Dear design office,

We sell living-room furniture and audio through our own shops, and we want a two-speed automatic record player with a dust cover. Our customers play records every evening but don't want to handle the arm. We expect 50,000 a year at a middle price.

It stands on a wooden sideboard, often beside a loudspeaker and on a floor that gives. Neither footsteps nor the music may disturb the stylus. Keep it within 480 mm wide and 150 mm high when shut, and within 450 mm deep with the cover open. It should weigh no more than 7 kg.

It plays records to IEC 60098: up to 302 mm across, 7.24 mm hole or 38.2 mm large hole, music between 146 and 55 mm radius. One push should start it. The stylus lands in the lead-in (146 to 151 mm on a 30 cm record), and at the end the arm goes home and the motor stops. Automatic landing need only serve 30 cm records at 33⅓ rpm and 17 cm ones at 45. Speed should be within 1%, with a trim of at least 2.5% each way.

Users also want to raise the stylus at least 4 mm anywhere on the record, and let it down gently. The pickup is a standard one with screws 12.7 mm apart and needs 15 to 40 mN. Our amplifiers take a five-pin DIN plug.

Supply is 230 V, 50 Hz, earthed, 10 W at most, to IEC 62368-1. Plan for ten record sides a day for ten years. Controls must survive a careless 20 N push, and the packed player must survive jolts of 5 g.

A small-appliance works will build it. Its toolroom wants moulds with few moving cores, and it can grind metal only.

Regards,
Purchasing, audio

## Design

**What the record and the sideboard fix**

A 302 mm record and an arm beside it set the plan. The plinth is 435 mm wide and 352 mm deep, and the closed cover leaves about 5 mm in front of the record. The main loads are small: stylus forces of tens of millinewtons, a cycle driven by a few newtons, a 20 N hand, and 5 g in the carton. Ten sides a day for ten years, each with a start and a return, make 73,000 cycles.

**Keeping the floor out of the groove**

Soft feet under the whole player are the cheap answer. To reach 5 or 6 Hz, though, they would have to sink about 8 mm, and a foot is only 10 mm high. I therefore float a steel chassis, which carries platter, motor and arm together, on three coil springs. Each has 1.2 mm wire, a 15 mm mean diameter and 4 coils, which gives 1.5 N/mm. They are compressed 8.2 mm, so they carry about 37 N, and the bounce is √(9.81/0.0082)/2π = 5.5 Hz.

The chassis can sink 3 mm and rise 2 mm. For transport, two M4 screws pull it down onto the spring towers. At 5 g the chassis and the springs pull with about 240 N; one screw alone would see 27 MPa.

**Turning the platter at two speeds**

A belt is quieter than a rubber idler wheel. But a lever would have to throw it from step to step, and it would wander on a cone cut for the speed trim. The idler only has to change height, so I take it and accept the risk of more rumble.

At 1,400 rpm, pulley steps of 5.71 and 7.71 mm against a 240 mm rim give 33.31 and 44.98 rpm; the idler's own size cancels. The speed lever presses the idler down 3.5 mm to the larger step. Each step tapers by 4.4% per millimetre. The trim knob's slanted cam moves the idler 7.5 × tan 5.4° × sin 75° = 0.68 mm, so it trims 3% each way.

A spring stretched 7.9 mm at 0.154 N/mm pulls the idler in with 1.2 N. When the player is off, a lever pushes the wheel 3 mm back, so the tyre doesn't stand pressed against the pulley.

The platter is 270 mm across and die-cast in zinc, at about 1.6 kg. The same shape in aluminium would weigh 0.65 kg and steady the speed less; the mass limit leaves room for the zinc.

**An arm that follows the groove**

A straight arm of this length would stand up to 13° off the groove at both ends of the music. With the head turned and the stylus 18 mm past the spindle, the 203 mm arm stays within 3°. It swings on two 684 ball bearings and tilts on two 682s.

A wound spring presses the stylus down. Turned 230° it gives 9 N·mm, or 48 mN at the stylus, 187 mm from the slanted tilt axis. The dial is held by a foam pad.

**One cycle, driven by the platter**

A second motor with switches could move the arm, but it adds wiring and a supply. Instead, a 26-tooth pinion under the platter turns a 94-tooth cam gear once. That takes 3.6 platter turns, or 6.5 s at 33⅓ rpm. The cam moves a steel slide 19 mm against a spring of 8 to 11.5 N. This costs about 0.2 N at the drive rim.

Tripping at one fixed radius would cut off some records, since music may run in to 55 mm. So the arm begins to push a pawl at 69 mm. In the music a striker on the pinion pushes it back each turn; only the fast lead-out carries it in far enough to be struck.

For landing, a slide draws the arm in as far as a stop. The speed lever moves that stop, so 33⅓ rpm lands at 148.5 mm and 45 rpm at 85.7 mm. One millimetre at the stop is about 10 mm at the stylus, so a screw sets the landing with the cycle running.

A separate lever lifts the arm by hand, and a piston in silicone oil slows its fall.

**Wood outside, mains boxed inside**

A one-piece moulded plinth would be cheaper but would look wrong on a wooden sideboard. Three oiled teak boards, mitred and dowelled, frame a black ABS deck. The bottom is 6 mm plywood. The mains terminals, fuse and switch sit in a covered box of flame-retardant ABS, and the chassis is earthed.

**What 50,000 a year asks of the shapes**

- **Mouldings:** this volume pays for moulds. The deck, cover and knobs have draft and even walls. The gears and most slides are moulded too, and nearly all open without side cores. Most sliding mouldings are acetal. The pinion is nylon, and the size stop is glass-filled nylon for stiffness.
- **Pressings:** the chassis is drawn from 1.21 mm steel, and its holes are pierced after forming. The flat levers are stamped.
- **Castings:** platter, gimbal, idler carrier and arm lever are zinc, with bores finished afterwards.
- **Tyre:** rubber can't be ground here, so the tyre is moulded onto its wheel and the mould parts on a bevel, off the running land.
- **Small metal parts:** studs and pins are cold-headed; the pulley, spindle and counterweight are turned.

Motor, microswitch, bearings, bushes, pickup, plugs and most fasteners are bought. The spindle is 7.1 mm for the 7.24 mm hole, and a 38 mm adapter serves the large one. A holder at the rear stows the adapter and a long spindle.

**Building it from two halves**

The boards are glued, the deck slides into their grooves, and the springs go on. The chassis is built up apart, mostly from below, with levers, cycle, drive and arm base. It is then lowered onto the springs. Platter, arm, counterweight, hinges, bottom, cover and accessories follow. Speed, landing, lift, balance and stylus force are set with the arm in place.

**Check against the brief**

- **Size:** met. It is 435 mm wide and 129 mm high shut. With the cover fully back it needs about 388 mm of depth.
- **Mass:** met, at about 6 kg.
- **Records:** met. The stylus reaches from 176 to 48 mm, and both holes are served.
- **One-push start, return and stop:** to be tested; the arm's latch must be opened first.
- **Landing:** to be tested. The nominal point is inside the band, but play and run-on carry the stylus an estimated 3 mm past the stop, and the stylus force affects it. That would be 148.5 − 3 = 145.5 mm, already in the music, so the landing screw stands back by about 3/10 = 0.3 mm, and is finally set with the cycle running. It shifts both landings, and the cycle is faster at 45 rpm, so samples must land in the lead-in of 30 and 17 cm records alike before release.
- **Speed within 1%:** to be tested under load. By the sums it is 0.1% off at 1,400 rpm, and a screw sets out the motor's spread.
- **Trim:** met, 3% each way.
- **Hand lift of 4 mm:** estimated at 4.8 to 8.6 mm over the swing; to be tested, with the gentle fall.
- **Pickup:** screw spacing met at 12.7 mm. The 48 mN covers 40 mN by the sum; the scale needs calibrating and the foam pad's hold needs testing.
- **Amplifier and supply:** met, with a five-pin DIN plug and an 8 W motor at 230 V. Safety to IEC 62368-1 is to be tested.
- **Footfall and loudspeaker:** to be tested.
- **20 N push:** the start lever's guide stud holds, at 25 MPa where mild steel yields above 200, and so does the lift lever's spring-steel wire, at about 600 MPa against over 1,000. Its ABS grip isn't shown to hold: 32 MPa is near the 40 or so that ABS bears, before the notch at the wire's end, so the wire must reach deeper. The moulded levers and cranks are to be tested.
- **5 g in the carton:** in a straight pull the screws hold, as 27 MPa is far below yield. Sideways, 5 × 37 = 185 N on two screws with 20 mm free could bend them at about 600 MPa if the rubber caps slip, so the packing must wedge the chassis in its well. The deck's tabs, the clinch nuts, the platter's clip and the motor's grommets are to be tested.
- **Ten years' life:** to be tested.
- **Middle price:** not costed; to be worked out before release.

The weak spots are my own trade-offs, and two stay open. There is no slip clutch, so the arm must be unlocked before START and must not be held while it moves; its drive needs a link that yields. There is no muting switch, so clicks may be heard; one must be added unless you agree to do without. The control block's flatness and some steep shut-offs in the moulds need watching on first samples.

design.py (build123d, millimetres) builds the pieces and their assembly, and ends with product, the parts list, where each made piece names the folder of its shop programs. Its other words: bodies: what moves as one, the first standing still; joins: how the copies of a body hold; joints: a tree, each at 0 in the pose drawn; stops: copies that meet at the end of a range; loops: pins that close a linkage; couples: gears, screws, belts and cables; followers: pushed along until they touch; springs: their two ends; cables: drawn only; order: each copy with the way it comes from, and how far; show: about six seconds of the product at work; along: threaded on before the wire is fixed; planet: wheels on a carrier; yearly: how many are made in a year; spec: the ratings, loads, sizes and flows of such a product; turn: leaves its place by turning. Part 1 of 4:

FILE: design.py
"""Two-speed idler-drive record player with a sprung chassis, automatic set-down and arm return."""
from math import acos, asin, atan2, cos, degrees, dist, hypot, pi, radians, sin, tan

from build123d import *


CUT = Mode.SUBTRACT


def polar(radius, angle, at=(0, 0)):
    return at[0] + radius * cos(radians(angle)), at[1] + radius * sin(radians(angle))


def bearing_of(start, end):
    return degrees(atan2(end[1] - start[1], end[0] - start[0]))


# Plinth
WIDTH, SIDE_L, BOARD_H, BOARD_T, TOP = 435, 316, 56, 18, 61
GROOVE_Z, GROOVE_W, GROOVE_D, PANEL_T, PANEL_R = 21, 4.2, 6, 4, 2  # grooves for deck and bottom
BOTTOM_T, REBATE = 6, 6  # thick enough for a fire enclosure, and rebated to fit the grooves
DOWEL_AT, DOWEL_Z, DOWEL_D, DOWEL_L = 13, 9, 6, 20
BOARD_SCREW_Y, BOARD_PILOT = 250, 12  # a screw ties each side board to the deck, whose tongue floats in the groove
BOARD_Z = TOP - BOARD_H / 2
BOTTOM_Z = BOARD_Z - GROOVE_Z - PANEL_T / 2
TONGUE_X, TONGUE_Y = 205, 12.5
FEET = [(x, y) for x in (-180, 180) for y in (45, 320)]
WALL, PILOT, CLEAR = 2.5, 2.3, 3.2  # moulded wall; holes for 2.9 tapping screws
DECK_X, DECK_FRONT, DECK_REAR, DECK_H = 197, 19.3, 352, 9
RAIL_Y, RAIL_H, LEDGE_H = (321.5, 334), 19, 9.3
OPENING, OPENING_R, WELL = (-179.5, 157.5, 33.5, 307.5), 10, 25
TAB_W, TOWER_D, TOWER_H, TRANSIT_HOLE, FLOAT = 26, 13, 15.3, 8, (-3, 2)
MOUNTS = [((-135, 145), 180), ((20, 286), 90), ((22, 60), 270)]  # springs round the centre of mass, and the way to their rim
TRANSITS = [((47, 52), 270), ((-152, 283), 180)]
BOTTOM_POSTS = [at for at, _ in MOUNTS] + [polar(-13, way, at) for at, way in TRANSITS]
PLUGS = [(-175, 392, 19.7), (40, 385, 8)]
INLETS, INLET_Z, INLET_D, INLET_FLATS = (-70, 135), 30, 11.1, 10  # strain relief bushings
# Cover, drawn shut about its hinge
HINGE_Y, HINGE_Z, HINGE_HOLE, OPEN = 328, 62, 4.3, 60
COVER_X, COVER_L, COVER_H, COVER_R, COVER_NOTCH = 207.5, 323, 68, 4, 21
COVER = (-COVER_X, COVER_X, 1 - COVER_L, 1)
SOCKET_X, SOCKET_Y, SOCKET_Z = (199.3, 204.9), (-7.5, -1.7), (7, 17)
HINGE_X, KNUCKLE_W, KNUCKLE_WEB, NUT_X = sum(SOCKET_X) / 2, 10.2, 3.8, 193.5
DISC_T, DISC_CONE = 0.4, 0.05  # two nested disc springs press each hinge
RIM = TOP - HINGE_Z
HINGE_ROOM = [(SOCKET_Y[0] - 4, RIM), (SOCKET_Y[0] - 2.5, SOCKET_Z[0]), (2, SOCKET_Z[0]), (3, RIM)]
COVER_CUT = [(-DECK_X - 1.5, RIM), (-DECK_X, COVER_NOTCH), (DECK_X, COVER_NOTCH), (DECK_X + 1.5, RIM)]  # for the deck's rail
# Accessories
HOLDER = (160, 196.5, 236, 272)
HOLDER_SCREW, HOLDER_PEG, POST, POST_H, POST_TOP = (177, 241), (177, 267), (176, 254), 14.5, 26.5
CRADLE_X, CRADLE_Y, CRADLE_Z = (165.5, 188.5), (243, 266), 8.5
SPINDLE_D, STEM_D, STEM_L = 7.1, 6, 12  # for the 7.24 record hole of IEC 60098
SPINDLE_L, TIP_HOLE, LONG_L, LONG_BORE, CLAW_D, CLAW_Z = 8, 3, 85, 4, 2, 7
ADAPTER_D, ADAPTER_H = 38, 10  # for the 38.2 record hole of IEC 60098

# Chassis. Pieces that lie on it share its origin: their heights count from its underside.
SHEET, THICK_SHEET, TRIM_T = 1.21, 1.52, 0.46  # stock gauges
UNDER = 62.8
CHASSIS, CHASSIS_R, EDGE_R, SKIRT = (-174, 152, 37, 304), 9, 2.5, 5.8
TRIM, TRIM_ARC, TRIM_HOLE = (-170, 148, 41, 109), 112, (-165.3, 81)
ON_TRIM = SHEET + TRIM_T
CENTRE, PIVOT, PITCH, SKATE = (-42.5, 164.5), (115, 262), (-152.5, 57), (134, 213)
START, SPEED, THROW = (71.5, 70.5), (118, 70.5), 30
CLINCH_D, STAKE_D = 5.4, 4.1
# Platter and main bearing
PLATTER_D, PLATTER_Z, PLATTER_T, RIM_Z, MAT_T = 270, 16.2, 3.5, 7.5, 3.7
MAT_D, MAT_HOLLOWS, LIP_H = 266, [(0, 92), (106, 125)], 0.8  # under the record
DRIVE_R, DRIVE_Z, HUB_D, HUB_Z, SEAT_L, LEAD_IN = 120, 3.2, 18, -18.8, 9.8, (0.3, 0.8)  # the pinion's seat is knurled
RIM_LEAD = 1.2  # the drive rim is chamfered to pass the idler
RECESS_D, RECESS_Z = 44, PLATTER_Z - 1.5  # takes the clip
SHAFT_D, SHAFT_HOLE, BUSH_D, BUSH_L, THRUST_H = 10, 6.1, 14, 10, 9
BRACKET_Z, BRACKET_W, BRACKET_LEG, BRACKET_RIVET, BRACKET_END = HUB_Z - THRUST_H, 24, 21, 33, 41
RECORD_D, RECORD_T = 301.6, 1.8
# Drive: 1400 rpm on steps of 5.71 and 7.71 gives 33 1/3 and 45 rpm at the 240 rim
RPM, IDLER_R, TYRE_D, IDLER_Z, IDLER_WAY, MOTOR_WAY = 1400, 30, 3, 9.2, 222, 340
STEP_33, STEP_45 = (round(2 * DRIVE_R * speed / RPM, 2) for speed in (100 / 3, 45))
IDLER = polar(DRIVE_R - IDLER_R, IDLER_WAY, CENTRE)
MOTOR = polar(IDLER_R + STEP_33 / 2, MOTOR_WAY, IDLER)
MOTOR_POSTS, MOTOR_Z, MOTOR_SHAFT = [polar(22, a) for a in (75, 245, 340)], -10.8, 3
VENTS, VENT_W = [((MOTOR[0] - 20, MOTOR[1] + y), (MOTOR[0] + 20, MOTOR[1] + y)) for y in range(-30, 19, 6)], 2.38  # under the motor
CARRIER_L, LINK_L, PIN_D, PIN_L, PIN_BORE = 71, 25, 4, 10.3, 4.07
TAIL_D, TAIL_L, TAIL_HOLE = 3.4, 7.5, 3.32  # the knurled ends of the pins and the pitch shaft
REACH = dist(PITCH, IDLER)
CARRIER_WAY = bearing_of(PITCH, IDLER) + degrees(acos((CARRIER_L**2 + REACH**2 - LINK_L**2) / (2 * CARRIER_L * REACH)))
ELBOW = polar(CARRIER_L, CARRIER_WAY, PITCH)
LINK_WAY, LINK_EYE, IDLER_ANCHOR, IDLER_SPRING_Z = bearing_of(ELBOW, IDLER), (LINK_L + 7, -5.5), (-104, 57), -11
IDLER_BOSS, IDLER_BACK, IDLER_POST, POST_D = 8, 3, (-117, 106.2), 5  # pushed back from the pulley, the idler rides up a post and leaves the rim
JOURNAL_D, IDLER_BUSH = 3, (6, 6)
CONE, KEY_WIDE, KEY_NARROW = 45, 8.5, 5  # the speed bar's keyhole presses the pitch cam's cone down
DROP = (KEY_WIDE - KEY_NARROW) / tan(radians(CONE))
CAM_Z, CAM_END, SWASH, TRACK_R, PITCH_TURN = -12.4, -19.5, 5.4, 7.5, 75  # the cam's slanted face trims the speed by 3% each way
CARRIER_WEB, CARRIER_Z = (-22.9, -20.4), -35.5
PITCH_END, PITCH_TOP, PITCH_D, PITCH_BORE, PITCH_FLAT = -41.5, 9.2, 4, 4.03, 1.4
STOP_R, STOP_D = 7, 2.8  # the pegs that end the dials' travel
SLEEVE_D, SLEEVE_END, SLEEVE_TOP, GUIDE_X, PITCH_STUDS = 6.5, -4, 4.2, 22.5, [(-154.5, 73), (-121, 63)]  # flush studs under the trim hold the bracket
PITCH_STOP = polar(STOP_R, 0, PITCH)
# Levers under the chassis
SHOULDER, TRIP_Z, UPPER, LOWER, CLIP_Z, CRANK_Z = -5.8, -7.2, -7.7, -9, -9.1, -11.6
SHORT_SHOULDER, CROSS_Z, SHORT_CLIP = -2.5, (-5.1, -2.7), -5.2  # the control and size slides cross above the others, on short studs
SHIM_T = 0.5  # shims on the studs carry the trip slide, so that the main slide can't drag it
STUD_D, CRANK_R, CRANK_T, CRANK_PIN, SPIGOT_D, SPIGOT_FLATS = 5, 18, 2.5, 4, 8, 5
POST_PIN, POST_HOLE, POST_L, POST_GAP = 2.5, 2.45, 5, 1.5  # the springs' hooks lie under the heads of grooved pins
BOSS_D, BOSS_END = 13, CRANK_Z + CRANK_T + 0.6
BAR_TRAVEL = CRANK_R * sin(radians(THROW))
# The cycle. Its places count from the cam gear: u along the main slide and v across it.
# The cam, the main slide's studs, rail and ramp, and the switch lever's stud and ramp have PAO grease; pawl, trip slide, lift tip and drive faces stay dry.
MODULE, PINION_N, GEAR_N, GAP_N, SLIDE_WAY, FIRST_TOOTH = 1, 26, 94, 5, 26, 0.5  # the first tooth is this much shorter
GEAR_AT = MODULE * (PINION_N + GEAR_N) / 2 + 0.15
GEAR = polar(GEAR_AT, SLIDE_WAY, CENTRE)
GEAR_TOP, GEAR_W, CAM_R, ECCENTRIC, NOTCH = -14.5, 3.6, 17, 9, 1  # the pawl passes under the slides even as the gear rocks on its stud
COLLAR_D, COLLAR_H = 3.8, 1.3  # the main slide's drawn collar follows the cam
FOLLOWER_U = CAM_R - ECCENTRIC - NOTCH + (COLLAR_D + SHEET) / 2
STROKE, GUIDE_U, SHORT_OF_STOP = 2 * ECCENTRIC + NOTCH, 72, 0.05
RAMP_V, RAMP_U, RAMP_H = -13, (63.7, 86), 7
SPRING_U, SPRING_V, SPRING_Z, MAIN_ANCHOR = -1, -24.7, -5.6, (-94, -26.5)
# The trip: the pawl lies loose on the trip plate. In the music the striker's slope pushes it back each turn; the lead-out throws it in past the slope.
PAWL, PAWL_T, PAWL_STEP, PAWL_TURN, PAWL_SLIP, PAWL_STOP, PEG_D = polar(38, 206), 3, 1.2, 9, 13, (7.5, 286), 2
TRIP, TRIP_TAB, TRIP_V, TRIP_RADIUS = 2.6, -31.4, -7.7, 69  # the arm meets the trip slide at this groove radius
RESET_RIB = (38, 40), (35.4, 20), (34.1, 0)  # on the cam gear: it draws the trip slide back once the arm has gone
STRIKER_R, STRIKER_WAY, STRIKER_SLOPE = 15, 39, 0.3
# Start and stop both push the main slide out and trip the pawl. A notch holds the lever over until the cam takes the slide; then a spring centres it.
CONTROL_U, CONTROL_WAY, SIZE_WAY, CROSS_GUIDE, HOLD, HOLD_NOTCH = 38, 18, 180, 24, 4.9, 1
START_ANCHOR = polar(48, CONTROL_WAY, START)
# Start also throws the set-down slide's peg behind a rail of the main slide, whose notch draws it in on the way back, as far as the size stop.
SET_STUD, SET_PEG, SET_LUG, SET_POST, SET_ANCHOR, SET_SCREW = (143, 9), (40, 25), (65, 22), (73, 19.5), (100, 67), (1.3, -6.9)
ANCHOR_EDGE = 5.2  # two diameters of plate lie round the anchor's pin; the spring's long hook reaches under them
INSERT_D, INSERT_L = 3.5, 4  # the landing screw runs in a heat-set brass insert M2.5
RUN_ON = 0.3  # the landing screw stands back by this much, as play and run-on carry the stylus some 3 mm past the stop
SET_Z, SET_PEG_W, THROWER_D, SET_LUG_D, SET_TAIL_V, SET_TURN = (-7.7, -5.3), 2.6, 3, 5, 28, 2.7
RAIL_W, RAIL_NOTCH, RAIL_FLANK, RAIL_TIP = 2.8, 0.9, 62, 33.6
LEAD_INS = 148.5, 85.7  # the stylus lands here on 30 and 17 cm records of IEC 60098
# The switch lever lies between the main slide and the arm. With both at home it opens the switch and pushes the idler back.
LEVER_Z, LEVER_STUD, LEVER_REST, LEVER_TILT, LEVER_DROP = -7.4, (18, 50), (-100, 12), 1.35, 1.5
FULCRUM, FULCRUM_D, FULCRUM_H, FULCRUM_RAMP = (18, 35), 5.5, 1.8, [(0.1, 0), (2.3, 0.55), (4.3, LEVER_DROP + 0.2)]  # the ramp flattens where the idler climbs its post
PARK_R, PARK_WAY, PARK_D, PARK_DWELL, PARK_RAMP = 38, 92, 3, 1.2, 36
# The mains box. Its places count from the switch.
SWITCH_AT, SWITCH_Z, SWITCH_T, SWITCH_HOLES, SWITCH_TAGS = (-67.5, 53), -10, 6.4, [(-4.75, 0), (4.75, 0)], (-8, 0.8, 8)
BLADE, BLADE_L, BLADE_FREE, BLADE_PRESSED = (-8.6, 7.6), 16, 12.5, 4.5
MAINS, MAINS_H, MAINS_SCREWS, COVER_SCREW, CORD_X, WIRES_Y = (-16, 56, -46, 4.4), 24, [(-10, -26), (36, -1)], (17, -20), 49, -6
STRIP, STRIP_POLES, STRIP_HOLES, FUSE, SEAT_Z, SMALL_PILOT, PLATE_T = (34, -22), (-12, -4, 4, 12), (-8, 8), (4, -36), -7.2, 1.8, 2
CLIPS, CLIP_REACH, CLIP_LEGS, CLIP_AXIS = [((CORD_X, -60), 0), ((76, WIRES_Y), 90)], 11, 2.6, 4.2  # P-clips for the cord and the motor's wires
EARTH, ARM_EARTH = (66, -28), (142, 232)
BASE_BOSS, PLATE_PEG, TAG_BOARD, TAG_Z, TAGS = (122, 276), (140, 273), (140, 287), -5.5, (-10, -5, 5, 10)  # the pickup's terminals
# Arm
ARM_Z, ARM_WAY, OFFSET, SWING = 37.2, -18, -28, (-22.5, 18)
BASE, BASE_H, BASE_SCREW, COLUMN_Z, COLUMN_END = (91, 149.5, 191, 297), 4.3, (113, 202), 13.2, -2.8
WIRE_HOLE, FRAME_HOLE = (111, 275), (-9, 5)
FRAME_Z, DRUM_D, DRUM_X, DRUM_TOP, POST_X = -23.5, 28.5, -9, -7, (17.3, 23.7)
ARM_SHAFT_END, ARM_SHAFT_L, SHAFT_SEAT, SHAFT_GRIP = -11.8, 36, 3.97, 12  # ground to g6: tight in the gimbal, a sliding fit in its 684 bearings
BLOCK_X, BLOCK_Y, BLOCK_Z, BLOCK_WINDOW = (-17, 10), 6, (-5.2, 10), [(-6.5, -8), (7.1, -8), (6.8, 5.5), (-6, 5.5)]
TUBE_D, TUBE_WALL, TUBE_SEAT, HEAD_SEAT, TUBE_END, HEAD_AT, HEAD_GRIP = 6.35, 0.5, 6.27, 6.4, 10, 164, 7
PIN_AT, CROSS_PIN = 5.5, 1.5  # pins block, tube and stub together
STEM, PIVOT_BEARING = 2.5, (2, 5, 1.5)  # the pivot screws are set up against two ball bearings
BEARING_X = BLOCK_X[0] + 0.05, BLOCK_X[1] - 0.05
DIAL_D, DIAL_X, DIAL_W, DIAL_TURN = 25, 10.5, 6.7, (-90, 140)
DIAL_RIB_R, DIAL_RIB_GAP, BRIDGE_Z = 9.3, 39.6, -15  # a rib meets the gimbal's post at 0 and at 50 mN
PAD_D, DIAL_PAD, FOAM_H = 6, (13.6, 0), 3.5  # a foam pad brakes the force dial
COIL_R, COIL_WIRE, COIL_N, COIL_PITCH, COIL_LEGS, COIL_BEND = 7.5, 0.5, 6, 0.52, (3, 1.5), 1
LEG_HOLE, LEG_DEPTH = 1, 4  # for the spring's legs
WEIGHT_D, WEIGHT_L, WEIGHT_AT, WEIGHT_BORE, WEIGHT_WEB, WEIGHT_SCREW = 28, 25, 27, 23, 8.5, 4.5
HEAD_W, HEAD_L, HEAD_TOP, HEAD_SIDE, HEAD_WALL = 21, 48, 6.5, 4, 1.5
HEAD_RIM, DIMPLE, DIMPLE_D, DIMPLE_DEPTH = [(1, -14), (-20, -14), (-HEAD_L - 1, -8)], (-19, -9), 2.5, 0.4
FINGER, FINGER_X, FINGER_L, FINGER_HOLE = (-39, -4.3), -2, 24, 2.55
CARTRIDGE_Z, EAR_T, CARTRIDGE_Y, CARTRIDGE_SLOT, CARTRIDGE_TWIST = -7, 2, -32.5, 2, -2.5
CARTRIDGE_SCREWS = [(-6.35, 0), (6.35, 0)]  # half-inch cartridge mount of IEC 60098
STYLUS = (0, -9.5, PLATTER_Z + MAT_T + RECORD_T - ARM_Z - HEAD_TOP)
CARTRIDGE_PINS = [(x, z) for x in (-2, 2) for z in (-9, -13)]
LIFT_R, LIFT_D, LIFT_FOOT, LIFT_TIP, LIFT_SEAT, LIFT_THREAD = 12, 3, -1.5, 2, -9.4, (-1.5, 3)  # a dome nut sets the lift
LIFT_BORE, LIFT_CLIP_Z = 3.07, 6.3  # a spring presses the rubber tip down to brake the raised arm
LIFT = polar(LIFT_R, -90 - OFFSET)
LIFT_HINGE, LIFT_W, LIFT_L, LIFT_SLOPE = (99, 294, -0.8), 10, 193, 2
LIFT_WEB = [(LIFT_W / 2, -160), (9, -150), (9, -87)]  # a web stiffens the lift lever up to its ear, and passes the base screw's nut
DAMPER, DAMPER_Z, PISTON_D, PISTON_L, NECK_D = (LIFT_HINGE[0], 125), (-19, -9), 5, 17, 4  # a dashpot lets the lift lever sink
FINGER_R, FINGER_WAY, SKATE_PEG, HOOK_Z = 18, SLIDE_WAY - 90, polar(11, 235), -14
LEVER_SCREW_Z, LEVER_SCREW_WAY, LEVER_BOSS = -7.4, 45, 8.5  # a set screw holds the arm lever
SKATE_WAY, SKATE_TURN = 170, (-40, 80)
CUE, CUE_WIRE, CUE_BEND, CUE_R, CUE_SLOPE, CUE_L, CUE_TURN = (144.5, 93.5, -5.8), 2.5, 5, 8, 11, 24, 22
CUE_RISE, CUE_SHAFT, CUE_CRANK, CUE_DIP, CUE_TOE = 7.4, 36.5, 13, 15.5, 13
LEAF_X, LEAF_SPAN, LEAF_L, LEAF_W, LEAF_T, LEAF_BOW = 130, 26, 34, 7, 0.38, 0.35  # a flat spring bows over the cue lever and brakes it in its dry groove
LEAF_Z, CUE_SCREWS = CUE[2] - CUE_WIRE / 2 + LEAF_BOW, [(LEAF_X, CUE[1] + side * LEAF_SPAN / 2) for side in (-1, 1)]
CUE_SLOT, GRIP_L, GRIP_BORE = [(CUE[0], 90.3), (CUE[0], 93.3)], 26, 9
REST_X, REST_Y, REST_T, REST_FOOT, REST_SCREWS = (106.5, 125), 109.2, 4.4, 4, [(117, 123), (117, 132)]  # the screws stand clear of the latch's pin
LATCH, LATCH_T, LATCH_TURN, LATCH_PEG, LATCH_PEG_D = (118.5, 25.2), 2.5, 44, (7.5, 232), 2.6  # the pin stands two diameters inside the rest's edge

# Frames
BELOW = Pos(Z=UNDER)
SLIDES = Pos(*GEAR) * Rot(Z=SLIDE_WAY)
ARM = Pos(*PIVOT, ARM_Z) * Rot(Z=ARM_WAY)
GIMBAL = ARM * Rot(Z=OFFSET)
HEAD = ARM * Pos(0, -HEAD_AT, HEAD_TOP) * Rot(Z=OFFSET) * Pos(X=HEAD_SIDE)
BRACKET = Pos(*CENTRE) * Rot(Z=SLIDE_WAY + 90)
LINK = Pos(*ELBOW) * Rot(Z=LINK_WAY)
LID = Pos(0, HINGE_Y, HINGE_Z) * Rot(X=-OPEN)
CARTRIDGE = HEAD * Pos(Y=CARTRIDGE_Y) * Rot(Z=CARTRIDGE_TWIST)
BOX = SLIDES * Pos(*SWITCH_AT) * Rot(Z=180)


def point(frame, *at):
    return tuple((frame * Pos(*at)).position)


def plan(frame, *at):
    return point(frame, *at)[:2]


def on_slides(place):
    return plan(SLIDES.inverse(), *place)


def about(centre, angle):
    return Pos(*centre) * Rot(Z=angle) * Pos(*centre).inverse()


def swing_at(radius):
    """The arm's swing that brings the stylus to this groove radius."""
    stylus = plan(CARTRIDGE, *STYLUS)
    arm, mount = dist(PIVOT, stylus), dist(PIVOT, CENTRE)
    return degrees(acos((arm**2 + mount**2 - radius**2) / (2 * arm * mount))) + bearing_of(PIVOT, CENTRE) - bearing_of(PIVOT, stylus)


def finger_u(swing):
    return on_slides(polar(FINGER_R, FINGER_WAY + swing, PIVOT))[0]


def control_at(turn):
    """The control slide's frame: at its crank pin, and pointing through its guide."""
    pin = polar(CRANK_R, CONTROL_WAY + turn, START)
    return Pos(*pin) * Rot(Z=bearing_of(pin, CONTROL_GUIDE))


def control_pin(share, shift=0):
    """Where the control slide's pin stands on a slide that has moved by shift, at this share of the lever's throw."""
    u, v = on_slides(plan(control_at(share * THROW), CONTROL_L, 0))
    return u - shift, v


CONTROL_PIN, CONTROL_EYE, SIZE_EYE = plan(SLIDES, CONTROL_U, 0), polar(CRANK_R, CONTROL_WAY, START), polar(CRANK_R, SIZE_WAY, SPEED)
CONTROL_L, CONTROL_GUIDE = dist(CONTROL_EYE, CONTROL_PIN), polar(CROSS_GUIDE, bearing_of(CONTROL_PIN, CONTROL_EYE), CONTROL_PIN)
THROWN, SET_TIP = about(SET_STUD, SET_TURN), finger_u(SWING[1]) + CRANK_PIN / 2 + 0.1
SET_TRAVELS = [plan(THROWN, SET_TIP, SET_SCREW[0])[0] - finger_u(swing_at(radius)) - CRANK_PIN / 2 for radius in LEAD_INS]
SIZE_STOP, SIZE_W = plan(SLIDES * Pos(X=-SET_TRAVELS[0]) * THROWN, *SET_LUG), 10
SIZE_L = dist(SIZE_EYE, SIZE_STOP) + 2
SIZE = Pos(*SIZE_EYE) * Rot(Z=bearing_of(SIZE_EYE, SIZE_STOP) + degrees(asin((SIZE_W + SET_LUG_D) / 2 / dist(SIZE_EYE, SIZE_STOP))))
SIZE_GUIDE_X = SIZE_L - 44
STUDS = [plan(SLIDES, *at) for at in ((GUIDE_U, 0), SET_STUD, LEVER_STUD, LEVER_REST)]

SHORT_STUDS = [CONTROL_GUIDE, plan(SIZE, SIZE_GUIDE_X, 0), plan(SLIDES, *MAIN_ANCHOR)]
RIVETS = [plan(BRACKET, x, 0) for x in (-BRACKET_RIVET, BRACKET_RIVET)]
LIFT_ARC = [polar(LIFT_R, ARM_WAY - 90 + a, PIVOT) for a in (SWING[0], 0, SWING[1])]

FIXINGS = [(STRIP[0], STRIP[1] + k) for k in STRIP_HOLES] + [FUSE]
CLIP_STUDS = [plan(BOX, *polar(CLIP_REACH, way, at)) for at, way in CLIPS]
EARTHS = [BOX * Pos(*EARTH) * Rot(Z=90), Pos(*ARM_EARTH) * Rot(Z=90)]
SKATE_CRANK = Pos(*SKATE, CRANK_Z + CRANK_T) * Rot(Z=SKATE_WAY) * Rot(X=180)
SKATE_SPAN = plan(SKATE_CRANK, CRANK_R, 0), plan(Pos(*PIVOT), *SKATE_PEG)


# Features. Each runs from height z0 to z1, and its draft narrows it on the way.
def raised(sketch, z0, z1, draft=0, mode=Mode.ADD):
    for face in sketch.faces():
        face = face if face.normal_at().Z > 0 else -face
        way = (0, 0, abs(z1 - z0))
        solid = Solid.extrude_taper(face, way, draft) if draft else Solid.extrude(face, way)
        add(Pos(Z=z0) * (solid if z1 > z0 else solid.mirror(Plane.XY)), mode=mode)


def boss(at, d, z0, z1, draft=0, mode=Mode.ADD, on=Location()):
    end = d / 2 - abs(z1 - z0) * tan(radians(draft))
    for x, y in at if isinstance(at, list) else [at]:
        base = Plane((x, y, z0), x_dir=(1, 0, 0), z_dir=(0, 0, z1 - z0))
        add(on * (Solid.make_cone(d / 2, end, abs(z1 - z0), base) if draft else Solid.make_cylinder(d / 2, abs(z1 - z0), base)), mode=mode)


def hole(at, d, z0, z1, draft=0, on=Location()):
    boss(at, d, z0, z1, draft, CUT, on)


def outline(corners, r=0):
    clockwise = sum((b[0] - a[0]) * (b[1] + a[1]) for a, b in zip(corners, [*corners[1:], corners[0]])) > 0
    with BuildSketch() as sketch:
        Polygon(*corners[::-1] if clockwise else corners, align=None)
        if r:
            fillet(sketch.vertices(), r)
    return sketch.sketch


def oblong(x0, x1, y0, y1):
    return [(x0, y0), (x1, y0), (x1, y1), (x0, y1)]


def box(x0, x1, y0, y1, r=0, grow=0):
    return outline(oblong(x0 - grow, x1 + grow, y0 - grow, y1 + grow), r and r + grow)


def slot(start, end, width):
    with BuildSketch() as sketch:
        with Locations(Pos((Vector(start) + Vector(end)) / 2) * Rot(Z=bearing_of(start, end))):
            SlotCenterToCenter(dist(start, end), width)
    return sketch.sketch


def arc_slot(points, width):
    with BuildSketch() as sketch:
        SlotArc(Edge.make_three_point_arc(*points), width)
    return sketch.sketch


def around(corners, d):
    """The room that a pin of diameter d needs to go anywhere within these corners."""
    with BuildSketch() as sketch:
        add(outline(corners))
        offset(amount=d / 2 + 0.05)
    return sketch.sketch


def flatted(d, low, high):
    """A circle with flats at y = low and y = high."""
    with BuildSketch() as sketch:
        Circle(d / 2)
        add(box(-d, d, low, high), mode=Mode.INTERSECT)
    return sketch.sketch


def turned(profile, mode=Mode.ADD):
    revolve((Plane.XZ * outline(profile)).faces(), Axis.Z, mode=mode)


def across(plane, sketch, start, end, mode=Mode.ADD):
    extrude((plane.offset(start) * sketch).faces(), end - start, dir=plane.z_dir, mode=mode)


def flange(at, way, width, height):
    """A flange of a stamped lever, bent at one thickness of radius; a negative height bends it down."""
    with BuildSketch() as section:
        Circle(2 * SHEET)
        Circle(SHEET, mode=CUT)
        add(box(0, 2 * SHEET, -2 * SHEET, 0), mode=Mode.INTERSECT)
        add(box(SHEET, 2 * SHEET, 0, abs(height) - 2 * SHEET))
    place = Pos(*at, 2 * SHEET) if height > 0 else Pos(*at, -SHEET)
    extrude((place * Rot(Z=way) * Rot(X=90 if height > 0 else -90) * section.sketch).faces(), width / 2, both=True)


def toothed(teeth, gap=0):
    """Involute teeth of 20 degrees; gap teeth are missing on the -x side."""
    pitch = MODULE * teeth / 2
    base, root, tip = pitch * cos(radians(20)), pitch - 1.25 * MODULE, pitch + MODULE
    involute = lambda r: tan(acos(min(base / r, 1))) - acos(min(base / r, 1))
    flank = [(r, degrees((pi / 2 - 0.15) / teeth + involute(pitch) - involute(r))) for r in (root, pitch, tip)]
    ways = [180 + 360 * k / teeth for k in range((gap + 1) // 2, teeth - gap // 2)]
    edges = []
    for way, after in zip(ways, ways[1:] + [ways[0] + 360]):
        up, down = [polar(r, way - a) for r, a in flank], [polar(r, way + a) for r, a in flank[::-1]]
        floor = [down[-1], polar(root, (way + after) / 2), polar(root, after - flank[0][1])]
        edges += [Edge.make_three_point_arc(*up), Edge.make_line(up[-1], down[0]), Edge.make_three_point_arc(*down), Edge.make_three_point_arc(*floor)]
    return Face(Wire(edges))


def lathe_piece(profile):
    with BuildPart() as piece:
        turned(profile)
    return piece.part


def ring(bore, outside, height):
    return lathe_piece([(bore / 2, 0), (outside / 2, 0), (outside / 2, height), (bore / 2, height)])


def rod(d, length, edge=0.3):
    return lathe_piece([(0, 0), (d / 2 - edge, 0), (d / 2, edge), (d / 2, length - edge), (d / 2 - edge, length), (0, length)])


ORIGIN, ALONG_X, ALONG_Y = (0, 0), Rot(Y=90), Rot(X=-90)


# Plinth
def dowel_places(corner, side):
    return [Pos(corner - side * DOWEL_AT, DOWEL_AT, z) * Rot(Z=side * 45) * ALONG_X for z in (-DOWEL_Z, DOWEL_Z)]


BOARD_SIDE = [(BOARD_T, GROOVE_Z - GROOVE_W / 2), (BOARD_T - GROOVE_D, GROOVE_Z - GROOVE_W / 2), (BOARD_T - GROOVE_D, GROOVE_Z + GROOVE_W / 2), (BOARD_T, GROOVE_Z + GROOVE_W / 2),
              (BOARD_T, BOARD_H / 2 - 0.6), (BOARD_T - 0.6, BOARD_H / 2), (0.6, BOARD_H / 2), (0, BOARD_H / 2 - 0.6)]
BOARD_SECTION = BOARD_SIDE + [(y, -z) for y, z in BOARD_SIDE[::-1]]
FRONT_MITRES, SIDE_MITRES = [(0, -1), (WIDTH, 1)], [(0, -1)]


def board(length, mitres):
    with BuildPart() as piece:
        across(Plane.YZ, outline(BOARD_SECTION), 0, length)
        for corner, side in mitres:
            raised(outline([(corner, 0), (corner, BOARD_T), (corner - side * BOARD_T, BOARD_T)]), -BOARD_H, BOARD_H, mode=CUT)
            for place in dowel_places(corner, side):
                hole(ORIGIN, DOWEL_D, -DOWEL_L / 2 - 0.5, DOWEL_L / 2 + 0.5, on=place)
    return piece.part


def make_front_board():
    return board(WIDTH, FRONT_MITRES)


def make_side_board():
    with BuildPart() as piece:
        add(board(SIDE_L, SIDE_MITRES))
        hole((BOARD_SCREW_Y, 0), PILOT - 0.2, BOARD_T, BOARD_T - BOARD_PILOT, on=ALONG_Y)
    return piece.part


def make_bottom():
    with BuildPart() as piece:
        raised(box(-TONGUE_X, TONGUE_X, TONGUE_Y, DECK_REAR, PANEL_R), 0, PANEL_T)
        raised(box(REBATE - TONGUE_X, TONGUE_X - REBATE, TONGUE_Y + REBATE, DECK_REAR), PANEL_T, BOTTOM_T)
        hole(BOTTOM_POSTS, CLEAR, 0, BOTTOM_T)
        for vent in VENTS:
            raised(slot(*vent, VENT_W), 0, BOTTOM_T, mode=CUT)
    return piece.part


def make_deck():
    inner, floor, rear = DECK_X - WALL, BOTTOM_Z + BOTTOM_T - TOP, OPENING[3] + WALL
    with BuildPart() as piece:
        raised(box(-DECK_X, DECK_X, DECK_FRONT, DECK_REAR), -DECK_H, 0, 0.6)
        raised(box(-TONGUE_X, TONGUE_X, TONGUE_Y, SIDE_L - 1), -DECK_H, PANEL_T - DECK_H, 0.6)
        raised(box(0.3 - DECK_X, DECK_X - 0.3, *RAIL_Y), 0, RAIL_H, 1)
        raised(box(0.3 - DECK_X, DECK_X - 0.3, RAIL_Y[1] - 2, DECK_REAR - 0.3), 0, LEDGE_H, 1)  # the cover's stop
        raised(box(-inner, inner, DECK_FRONT + WALL, DECK_REAR - WALL), -DECK_H, -WALL, 1, CUT)
        raised(box(0.3 - inner, inner - 0.3, RAIL_Y[0] + WALL, RAIL_Y[1] - WALL), -WALL, RAIL_H - WALL, 1, CUT)
        raised(box(0.4 - inner, inner - 0.4, RAIL_Y[1] - 5, DECK_REAR - WALL - 0.3), -WALL, LEDGE_H - WALL, 1, CUT)
        raised(box(-DECK_X, DECK_X, rear, DECK_REAR) - box(-inner, inner, 0, DECK_REAR - WALL), -DECK_H, floor, 0.6)  # rear wall
        raised(box(*OPENING, OPENING_R, WALL), -WALL, -WELL, 1)
        raised(box(*OPENING, OPENING_R), 0, -WELL, 1, CUT)
        for at, way in MOUNTS + TRANSITS:
            rim = {180: (OPENING[0], at[1]), 270: (at[0], OPENING[2]), 90: (at[0], OPENING[3])}[way]
            tab, start, end = Pos(*at) * Rot(Z=way), -TAB_W / 2 - 5 * ((at, way) in TRANSITS), dist(at, rim) + 1
            raised(tab * box(start, end, -TAB_W / 2, TAB_W / 2), WALL - WELL, -WELL)
            for side in (-1, 1) if (at, way) in TRANSITS else ():  # ribs and a post carry the chassis' weight in transit
                raised(tab * box(start, end, side * 6, side * 8), WALL - WELL, WALL - WELL + 8, 1)
        for at, _ in MOUNTS:  # a tower guides each spring and stops the chassis
            boss(at, TOWER_D, WALL - WELL, WALL - WELL + TOWER_H, 2)
            hole(at, TOWER_D - 4.6, WALL - WELL + TOWER_H, WALL - WELL, 1)
        boss(BOTTOM_POSTS, 7, -WELL, floor, 1)
        hole(BOTTOM_POSTS, 4, WALL - WELL, floor + 10, 1)
        hole(BOTTOM_POSTS, PILOT + 0.1, floor, floor + 10, 0.6)
        for side in (-1, 1):  # ribbed lugs for the side boards' screws
            y, z, face = BOARD_SCREW_Y, BOARD_Z - TOP, WIDTH / 2 - BOARD_T
            raised(box(side * (face - 3), side * face, y - 8, y + 8), -DECK_H, z - 5, 0.55)
            for k in (-1, 1):
                raised(box(side * (face - 10), side * (face - 4), y + k * 5.3, y + k * 7.7), -DECK_H, -WALL, -0.55)
                raised(box(side * (face - 10), side * (face - 1), y + k * 5.3, y + k * 7.7), -DECK_H, z - 5, 0.55)
            across(Plane.YZ, outline([(y - 1.7, z - 6), (y - 1.5, z + 1.5), (y + 1.5, z + 1.5), (y + 1.7, z - 6)]), side * face - 4, side * face + 4, CUT)
        hole([at for at, _ in TRANSITS], TRANSIT_HOLE, -WELL, WALL - WELL)
        boss(HOLDER_SCREW, 6.5, -WALL, -DECK_H, 1)
        hole(HOLDER_SCREW, PILOT, 0, -DECK_H)
        hole(HOLDER_PEG, 3.2, 0, -WALL)
        for side in (-1, 1):  # the hinges' bosses and the pockets of their nuts
            boss((RIM, HINGE_Y), 9, side * (inner + 1), side * (HINGE_X - KNUCKLE_WEB / 2), on=ALONG_X)
            raised(box(side * (NUT_X - 5), side * (inner + 1), RAIL_Y[0] + 1, RAIL_Y[1] - 0.6), RAIL_H - 1, -3, 0.6)
            raised(box(side * (NUT_X - 6), side * (NUT_X + 0.04), HINGE_Y - 3.6, HINGE_Y + 3.6), -3, RAIL_H - WALL, 0.6, CUT)
        hole((RIM, HINGE_Y), HINGE_HOLE, -HINGE_X, HINGE_X, on=ALONG_X)
        for x in INLETS:
            across(Plane.XZ, Pos(x, INLET_Z - TOP) * flatted(INLET_D, -INLET_FLATS / 2, INLET_FLATS / 2), -DECK_REAR, WALL - DECK_REAR, CUT)
    return piece.part


def make_cover():
    (x0, x1), (y0, y1), (z0, z1), top = SOCKET_X, SOCKET_Y, SOCKET_Z, RIM + COVER_H
    with BuildPart() as piece:
        raised(box(*COVER, COVER_R), RIM, top, 1)
        fillet(piece.faces().sort_by(Axis.Z)[-1].edges(), 2)
        raised(box(*COVER, COVER_R, -WALL), RIM, top - WALL, 1, CUT)
        for side in (-1, 1):
            raised(box(side * (x0 - 2.2), side * (x1 + 1), y0 - 2.2, y1 + 1), top - WALL, z0, 0.6)  # corner socket
            raised(box(side * x0, side * x1, y0, y1), z0, z1, mode=CUT)
            raised(box(side * x0, side * x1, y0, y1), z1, top - WALL, 0.8, CUT)
            raised(box(side * (COVER_X - 1), side * (COVER_X + 1.2), 20 - COVER_L, 58 - COVER_L), RIM, RIM + WALL)  # finger ledge
        across(Plane.YZ, outline(HINGE_ROOM), -WIDTH, WIDTH, CUT)
        across(Plane.XZ, outline(COVER_CUT), -2, WALL, CUT)
    return piece.part


def make_hinge_arm():
    """Its z runs along the hinge, and x and y are the open cover's rearward and upward."""
    half = (SOCKET_X[1] - SOCKET_X[0]) / 2
    with BuildPart() as piece:
        raised(outline([(-9.5, -6.5), (6, -6.5), (6, 2.5), (3.5, 5.5), (-9.5, 5.5)], 1), 0, KNUCKLE_W / 2, 1.5)
        raised(Rot(Z=-OPEN) * box(*SOCKET_Y, -2, SOCKET_Z[1] - 0.5, grow=-0.1), 0, half - 0.1)
        raised(Rot(Z=-OPEN) * box(SOCKET_Y[0] - 1.5, SOCKET_Y[1] + 1, 0, SOCKET_Z[0]), 0, half)  # the cover stands on this shoulder
        for x in (-8, -6.5):
            raised(outline([(x - 0.5, 5.6), (x, 5), (x + 0.5, 5.6)]), 0, KNUCKLE_W / 2, mode=CUT)
        hole(ORIGIN, 9.5, KNUCKLE_W / 2, KNUCKLE_WEB / 2, 2)
        mirror(about=Plane.XY)
        hole(ORIGIN, 4.15, -KNUCKLE_W, KNUCKLE_W)
    return piece.part


def make_holder():
    with BuildPart() as piece:
        raised(box(*HOLDER, 1), 0, 3)
        boss(POST, 12.5, 3, POST_H, 4)
        boss(POST, SPINDLE_D, POST_H, POST_TOP, 0.6)
        hole(POST, 8, 0, POST_H - WALL, 4)
        hole(POST, 3.4, POST_TOP, POST_H - WALL, 0.6)
        for x in CRADLE_X:
            for y in CRADLE_Y:
                raised(box(x - 5.5, x + 5.5, y - 1.2, y + 1.2), 3, CRADLE_Z + 3, 1)
            notch = slot((x, CRADLE_Z), (x, POST_H), SPINDLE_D + 0.1)
            across(Plane.XZ, notch, -CRADLE_Y[0] - 2, 2 - CRADLE_Y[0], CUT)
            across(Plane.XZ, notch, -CRADLE_Y[1] - 2, 2 - CRADLE_Y[1], CUT)
        boss(HOLDER_PEG, 3, 0, -2)
        hole(HOLDER_SCREW, CLEAR, 0, 3)
    return piece.part


def make_adapter():
    with BuildPart() as piece:
        boss(ORIGIN, ADAPTER_D, 0, ADAPTER_H, 1.5)
        fillet(piece.edges().group_by(Axis.Z)[-1], 1)
        hole(ORIGIN, ADAPTER_D - 4, 0, ADAPTER_H - 2, 1.5)
        boss(ORIGIN, 10.8, ADAPTER_H - 2, 0, 1)
        hole(ORIGIN, SPINDLE_D + 0.3, 0, ADAPTER_H, 0.6)
    return piece.part


def spindle_profile(length):
    r, stem = SPINDLE_D / 2, STEM_D / 2 - 0.02
    return [(0, -STEM_L), (stem - 0.5, -STEM_L), (stem, 0.5 - STEM_L), (stem, 0), (r, 0), (r, length - 1.5), (r - 0.8, length), (0, length)]


def make_spindle():
    with BuildPart() as piece:
        turned(spindle_profile(SPINDLE_L))
        hole(ORIGIN, TIP_HOLE, SPINDLE_L, SPINDLE_L - TIP_HOLE)
    return piece.part


def make_long_spindle():
    with BuildPart() as piece:
        turned(spindle_profile(LONG_L))
        hole(ORIGIN, LONG_BORE, -STEM_L, 0)
        hole((0, -CLAW_Z), CLAW_D, 0, SPINDLE_D, on=ALONG_Y)
    return piece.part


# Chassis
CHASSIS_HOLES = [([CENTRE], 32), ([MOTOR], 16), ([polar(1.4, 110, IDLER)], 14), ([PIVOT], 13.2), ([SKATE], BOSS_D + 0.4), ([PITCH], SLEEVE_D + 0.1),
                 ([polar(hypot(*p), bearing_of(ORIGIN, p), MOTOR) for p in MOTOR_POSTS], 8), ([START, SPEED], SPIGOT_D + 0.6),
                 ([at for at, _ in MOUNTS] + [TRIM_HOLE, WIRE_HOLE], 6), ([at for at, _ in TRANSITS] + [BASE_SCREW], CLINCH_D),
                 (STUDS + SHORT_STUDS + RIVETS + [GEAR], STAKE_D), (REST_SCREWS + [BASE_BOSS, PLATE_PEG], CLEAR),
                 ([plan(BOX, *at) for at in MAINS_SCREWS], CLEAR + 0.8),  # room to set the switch
                 ([plan(frame, 0, 0) for frame in EARTHS] + PITCH_STUDS, 3), (CLIP_STUDS, 4), ([PITCH_STOP], STOP_D + 0.2)]
CHASSIS_SLOTS = [(*CUE_SLOT, CUE_WIRE + 0.6), (LIFT_ARC[0], LIFT_ARC[2], 5.4)]


def chassis_form(grow, low):
    with BuildPart() as form:
        raised(box(*CHASSIS, CHASSIS_R, grow - SHEET), low, grow)
        fillet(form.faces().sort_by(Axis.Z)[-1].edges(), EDGE_R + grow)
    return form.part


def make_chassis():
    with BuildPart() as piece:
        add(chassis_form(SHEET, -SKIRT))
        add(chassis_form(0, -SKIRT), mode=CUT)
        for places, d in CHASSIS_HOLES:
            hole(places, d, 0, SHEET)
        for cut in CHASSIS_SLOTS:
            raised(slot(*cut), 0, SHEET, mode=CUT)
    return piece.part


def make_trim():
    with BuildPart() as piece:
        raised(box(*TRIM, 2), 0, TRIM_T)
        for places, d in (CENTRE, 2 * TRIM_ARC), ([START, SPEED], SPIGOT_D + 0.6), (PITCH, 7), (TRIM_HOLE, 6), (TRANSITS[0][0], 11.4), (PITCH_STOP, STOP_D + 0.6):
            hole(places, d, 0, TRIM_T)
        raised(slot(*CUE_SLOT, 4.5), 0, TRIM_T, mode=CUT)
    return piece.part


def make_spring_cap():
    return lathe_piece([(1.5, SHEET), (3.04, SHEET), (3.04, 0), (9, 0), (9, -2), (6.7, -2), (6.4, -6), (3.5, -6), (3.3, -2), (1.5, -2)])


TRANSIT_L, SLOT_W, SLOT_Z = 38, 1.2, 1.8
TRANSIT_PROFILE = [(0, -TRANSIT_L), (1.5, -TRANSIT_L), (2, 0.5 - TRANSIT_L), (2, 0), (5.3, 0), (5.3, 1.5), (4.3, 2.7), (2.5, 3.4), (0, 3.4)]


def make_transit_screw():
    with BuildPart() as piece:
        turned(TRANSIT_PROFILE)
        raised(box(-6, 6, -SLOT_W / 2, SLOT_W / 2), SLOT_Z, 4, mode=CUT)
    return piece.part


def stud_profile(clip, shoulder=SHOULDER):  # staked into the chassis, grooved for a DIN 6799 clip
    r = STUD_D / 2
    return [(0, clip - 1.8), (r, clip - 1.8), (r, clip - 0.75), (2, clip - 0.75), (2, clip), (r, clip), (r, shoulder), (4, shoulder), (4, 0),
            (2, 0), (2, SHEET), (2.8, SHEET), (2.8, SHEET + 0.8), (0, SHEET + 0.8)]


def make_stud():
    return lathe_piece(stud_profile(CLIP_Z))


def make_short_stud():
    return lathe_piece(stud_profile(SHORT_CLIP, SHORT_SHOULDER))

def make_gear_stud():
    return lathe_piece(stud_profile(HUB_Z - 0.1))

# Platter
def make_bearing_bracket():
    t, leg, low = THICK_SHEET, BRACKET_LEG, BRACKET_Z
    half = [(BRACKET_END, 0), (leg, 0), (leg, low), (-leg, low)]
    with BuildPart() as piece:
        with BuildSketch(Plane.XZ) as section:
            Polygon(*half, (-leg, 0), (-BRACKET_END, 0), (-BRACKET_END, -t), (-leg - t, -t), (-leg - t, low - t), (leg + t, low - t), (leg + t, -t), (BRACKET_END, -t), align=None)
            for x, z, r in (leg, 0, 2 * t), (leg + t, -t, t), (leg, low, t), (leg + t, low - t, 2 * t):
                fillet([v for v in section.vertices() if dist((abs(v.X), v.Y), (x, z)) < 0.01], r)
        extrude(amount=BRACKET_W / 2, both=True)
        hole([(-BRACKET_RIVET, 0), (BRACKET_RIVET, 0)], STAKE_D, 0, -t)
        hole(ORIGIN, SHAFT_HOLE, low, low - t)
    return piece.part


SHAFT_TOP, SHAFT_R, SHAFT_THREAD = PLATTER_Z + MAT_T - 0.2, SHAFT_D / 2 - 0.02, 10.5
TOMMY_Z, TOMMY_D = -5, 3  # a bar in this hole holds the shaft while its nut is tightened
CLIP_GROOVE, SHAFT_RELIEF = (4.5, SHAFT_D, RECESS_Z + 0.55, RECESS_Z + 1.7), (2.3, 3, BRACKET_Z - 1.5, BRACKET_Z)


def make_main_shaft():
    with BuildPart() as piece:
        boss(ORIGIN, 2 * SHAFT_R, BRACKET_Z, SHAFT_TOP)
        boss(ORIGIN, 6, BRACKET_Z, BRACKET_Z - SHAFT_THREAD)
        chamfer(piece.edges().group_by(Axis.Z)[-1], 0.3)
        chamfer(piece.edges().group_by(Axis.Z)[0], 0.6)
        turned(oblong(*CLIP_GROOVE), CUT)
        turned(oblong(*SHAFT_RELIEF), CUT)
        hole(ORIGIN, STEM_D, SHAFT_TOP, SHAFT_TOP - STEM_L - 1)
        hole((-TOMMY_Z, 0), TOMMY_D, -SHAFT_D, SHAFT_D, on=ALONG_X)
    return piece.part


def platter_profile(stock=0):
    """Stock lies on the bore, the pinion's seat and the drive rim."""
    r, low, seat, lean = PLATTER_D / 2, PLATTER_Z - PLATTER_T, HUB_Z + SEAT_L, 0.6 * stock
    return [(BUSH_D / 2 - stock / 2, HUB_Z), (HUB_D / 2 - LEAD_IN[0] + 1.6 * stock, HUB_Z), (HUB_D / 2 + stock, HUB_Z + LEAD_IN[1]), (HUB_D / 2 + stock + lean, seat), (HUB_D / 2 + 1.2, seat), (HUB_D / 2 + 1.9, low - 1),
            (HUB_D / 2 + 2.9, low), (DRIVE_R - stock - lean - 0.01, low), (DRIVE_R - stock, DRIVE_Z + RIM_LEAD - stock), (DRIVE_R + RIM_LEAD, DRIVE_Z), (DRIVE_R + 3, DRIVE_Z), (DRIVE_R + 3.4, low), (r - 3.2, low),
            (r - 3, RIM_Z), (r, RIM_Z), (r - 0.2, PLATTER_Z + LIP_H), (MAT_D / 2 + 0.4, PLATTER_Z + LIP_H),
            (MAT_D / 2 + 0.2, PLATTER_Z), (RECESS_D / 2, PLATTER_Z), (RECESS_D / 2 - 0.2, RECESS_Z), (BUSH_D / 2 - 1.6 * stock, RECESS_Z)]


def make_platter():
    return lathe_piece(platter_profile())


def make_mat():
    with BuildPart() as piece:
        boss(ORIGIN, MAT_D, 0, MAT_T)
        for inner, outer in MAT_HOLLOWS:
            turned(oblong(inner, outer, MAT_T - 0.8, MAT_T), CUT)
        hole(ORIGIN, RECESS_D / 2, 0, MAT_T)  # clears the clip
    return piece.part


# Drive
PULLEY_SCREW_Z, PULLEY_FOOT, PULLEY_HUB, PULLEY_BORE = -2, -5.5, 9, MOTOR_SHAFT + 0.02
PULLEY_PROFILE = [(0, PULLEY_FOOT), (PULLEY_HUB / 2, PULLEY_FOOT), (PULLEY_HUB / 2, IDLER_Z - DROP - 2.4),
                  *[(step / 2 * (1 - 0.044 * rise), z + rise) for step, z, rises in ((STEP_45, IDLER_Z - DROP, (-1.4, 1)), (STEP_33, IDLER_Z, (-1.1, 1.8))) for rise in rises],
                  (0, IDLER_Z + 1.8)]


def make_pulley():
    with BuildPart() as piece:
        turned(PULLEY_PROFILE)
        hole(ORIGIN, PULLEY_BORE, PULLEY_FOOT, PULLEY_PROFILE[-1][1])
        hole((-PULLEY_SCREW_Z, 0), 2.5, 0, PULLEY_HUB, on=ALONG_X)
    return piece.part


IDLER_WEB = 0.7
IDLER_HUB = IDLER_WEB - IDLER_BUSH[1]


def idler_profile(stock=0):
    bore = IDLER_BUSH[0] / 2 - stock
    return [(bore - stock, IDLER_HUB), (4.3, IDLER_HUB), (4.5, -IDLER_WEB - 1), (5.5, -IDLER_WEB), (IDLER_R - 2, -IDLER_WEB), (IDLER_R - 2, IDLER_WEB), (bore + stock / 2, IDLER_WEB)]


def make_idler_wheel():
    return lathe_piece(idler_profile())


def make_idler_tyre():
    """Bevelled to a narrow land, so that it climbs the pulley's step and drives at one height."""
    r, half = IDLER_R + 0.1, TYRE_D / 2
    with BuildPart() as piece:
        turned([(r - 5.5, -half), (r - 1, -half), (r, -0.1), (r - 0.02, 0.6), (r - 0.8, half), (r - 5.5, half)])
        hole(ORIGIN, 2 * IDLER_R - 4, -IDLER_WEB, IDLER_WEB)
    return piece.part


PIVOT_PIN = [(0, -TAIL_L), (TAIL_D / 2 - 0.4, -TAIL_L), (TAIL_D / 2, 0.4 - TAIL_L), (TAIL_D / 2, 0), (PIN_D / 2, 0), (PIN_D / 2, PIN_L), (3.5, PIN_L), (3.5, PIN_L + 1.2), (0, PIN_L + 1.2)]


def make_pivot_pin():
    return lathe_piece(PIVOT_PIN)


STUD_COLLAR, JOURNAL_R = 0.9, JOURNAL_D / 2 - 0.01
IDLER_GROOVE = (1.15, JOURNAL_D, STUD_COLLAR + IDLER_BUSH[1] + 0.15, STUD_COLLAR + IDLER_BUSH[1] + 0.95)  # for a DIN 6799 clip
IDLER_STUD_TOP, IDLER_SEAT = IDLER_GROOVE[3] + 0.7, IDLER_Z + IDLER_HUB - STUD_COLLAR


def idler_stud_profile(stock=0):
    r = JOURNAL_R + stock
    return PIVOT_PIN[:4] + [(3, 0), (3, STUD_COLLAR), (r, STUD_COLLAR), (r, IDLER_STUD_TOP - 0.2 - stock), (JOURNAL_R - 0.2, IDLER_STUD_TOP), (0, IDLER_STUD_TOP)]


def make_idler_stud():
    with BuildPart() as piece:
        turned(idler_stud_profile())
        turned(oblong(*IDLER_GROOVE), CUT)
    return piece.part


LINK_Z, LINK_TOP, ELBOW_Z = (-12.3, -9.8), -2.8, -12.8


def make_idler_link():
    low, high = LINK_Z
    with BuildPart() as piece:
        raised(slot(ORIGIN, (LINK_L, 0), 9) + slot((LINK_L, 0), LINK_EYE, 4.6), low, high)
        boss(ORIGIN, 8, high, LINK_TOP, 1)
        boss(ORIGIN, 8, low, ELBOW_Z, 1)
        boss((LINK_L, 0), IDLER_BOSS, high, IDLER_SEAT, 0.6)
        hole(ORIGIN, PIN_BORE, ELBOW_Z, 0)
        hole((LINK_L, 0), TAIL_HOLE, IDLER_SEAT - TAIL_L, IDLER_SEAT)
        hole((LINK_L, 0), 4, low, IDLER_SEAT - TAIL_L, 1)
        hole(LINK_EYE, 1.6, low, high)
    return piece.part


def carrier_casting():
    (low, high), end = CARRIER_WEB, (CARRIER_L, 0)
    with BuildPart() as piece:
        raised(slot(ORIGIN, end, 10), low, high)
        boss(ORIGIN, 7.6, low, CARRIER_Z, 1)
        boss(end, 7.6, high, ELBOW_Z - 0.1, 1.5)
        boss((TRACK_R, 0), 6, high, CAM_Z - 3, 1.5)
        hole(ORIGIN, 3.6, CARRIER_Z, high, 1.5)
        hole(end, 3, ELBOW_Z - 0.1, low, 1.5)
    return piece.part


def make_idler_carrier():
    """A set screw follows the pitch cam, and sets the idler's height and with it the speed."""
    with BuildPart() as piece:
        add(carrier_casting())
        for x, d in (0, PITCH_BORE), (TRACK_R, 3), (CARRIER_L, TAIL_HOLE):
            hole((x, 0), d, CARRIER_Z, 0)
    return piece.part


CAM_FLANGE = LOWER - 1


def pitch_cam_moulding():
    lean = tan(radians(CONE))
    with BuildPart() as piece:
        boss(ORIGIN, 20, CAM_FLANGE, CAM_Z - 2, 1)
        split(bisect_by=Plane((0, 0, CAM_Z), z_dir=(0, tan(radians(SWASH)), 1)))
        boss(ORIGIN, 2 * (KEY_WIDE + lean), CAM_FLANGE, LOWER + 4.5, CONE)
        turned([(3.5, CAM_Z - 1), (5.8, CAM_Z - 1), (5.6, LOWER - 0.2), (3.7, LOWER + 1.7)], CUT)
        boss(ORIGIN, 7.3, LOWER, CAM_END, 0.6)
        raised(flatted(PITCH_D - 0.1, -PITCH_D, PITCH_FLAT - 0.05), CAM_END, LOWER + 4.5, 0.55, CUT)
    return piece.part


CAM_BORE = PITCH_D + 0.1, -PITCH_D, PITCH_FLAT + 0.05


def make_pitch_cam():
    with BuildPart() as piece:
        add(pitch_cam_moulding())
        raised(flatted(*CAM_BORE), CAM_END, 0, mode=CUT)
    return piece.part


PITCH_PROFILE = [(0, PITCH_END - 1.5), (4, PITCH_END - 1.5), (4, PITCH_END), (PITCH_D / 2, PITCH_END), (PITCH_D / 2, SLEEVE_TOP), (TAIL_D / 2, SLEEVE_TOP),
                 (TAIL_D / 2, PITCH_TOP - 0.4), (TAIL_D / 2 - 0.4, PITCH_TOP), (0, PITCH_TOP)]
FLAT_END = CAM_END - DROP - 0.3


def make_pitch_shaft():
    with BuildPart() as piece:
        turned(PITCH_PROFILE)
        raised(box(-PITCH_D, PITCH_D, PITCH_FLAT, PITCH_D), FLAT_END, PITCH_TOP, mode=CUT)
    return piece.part
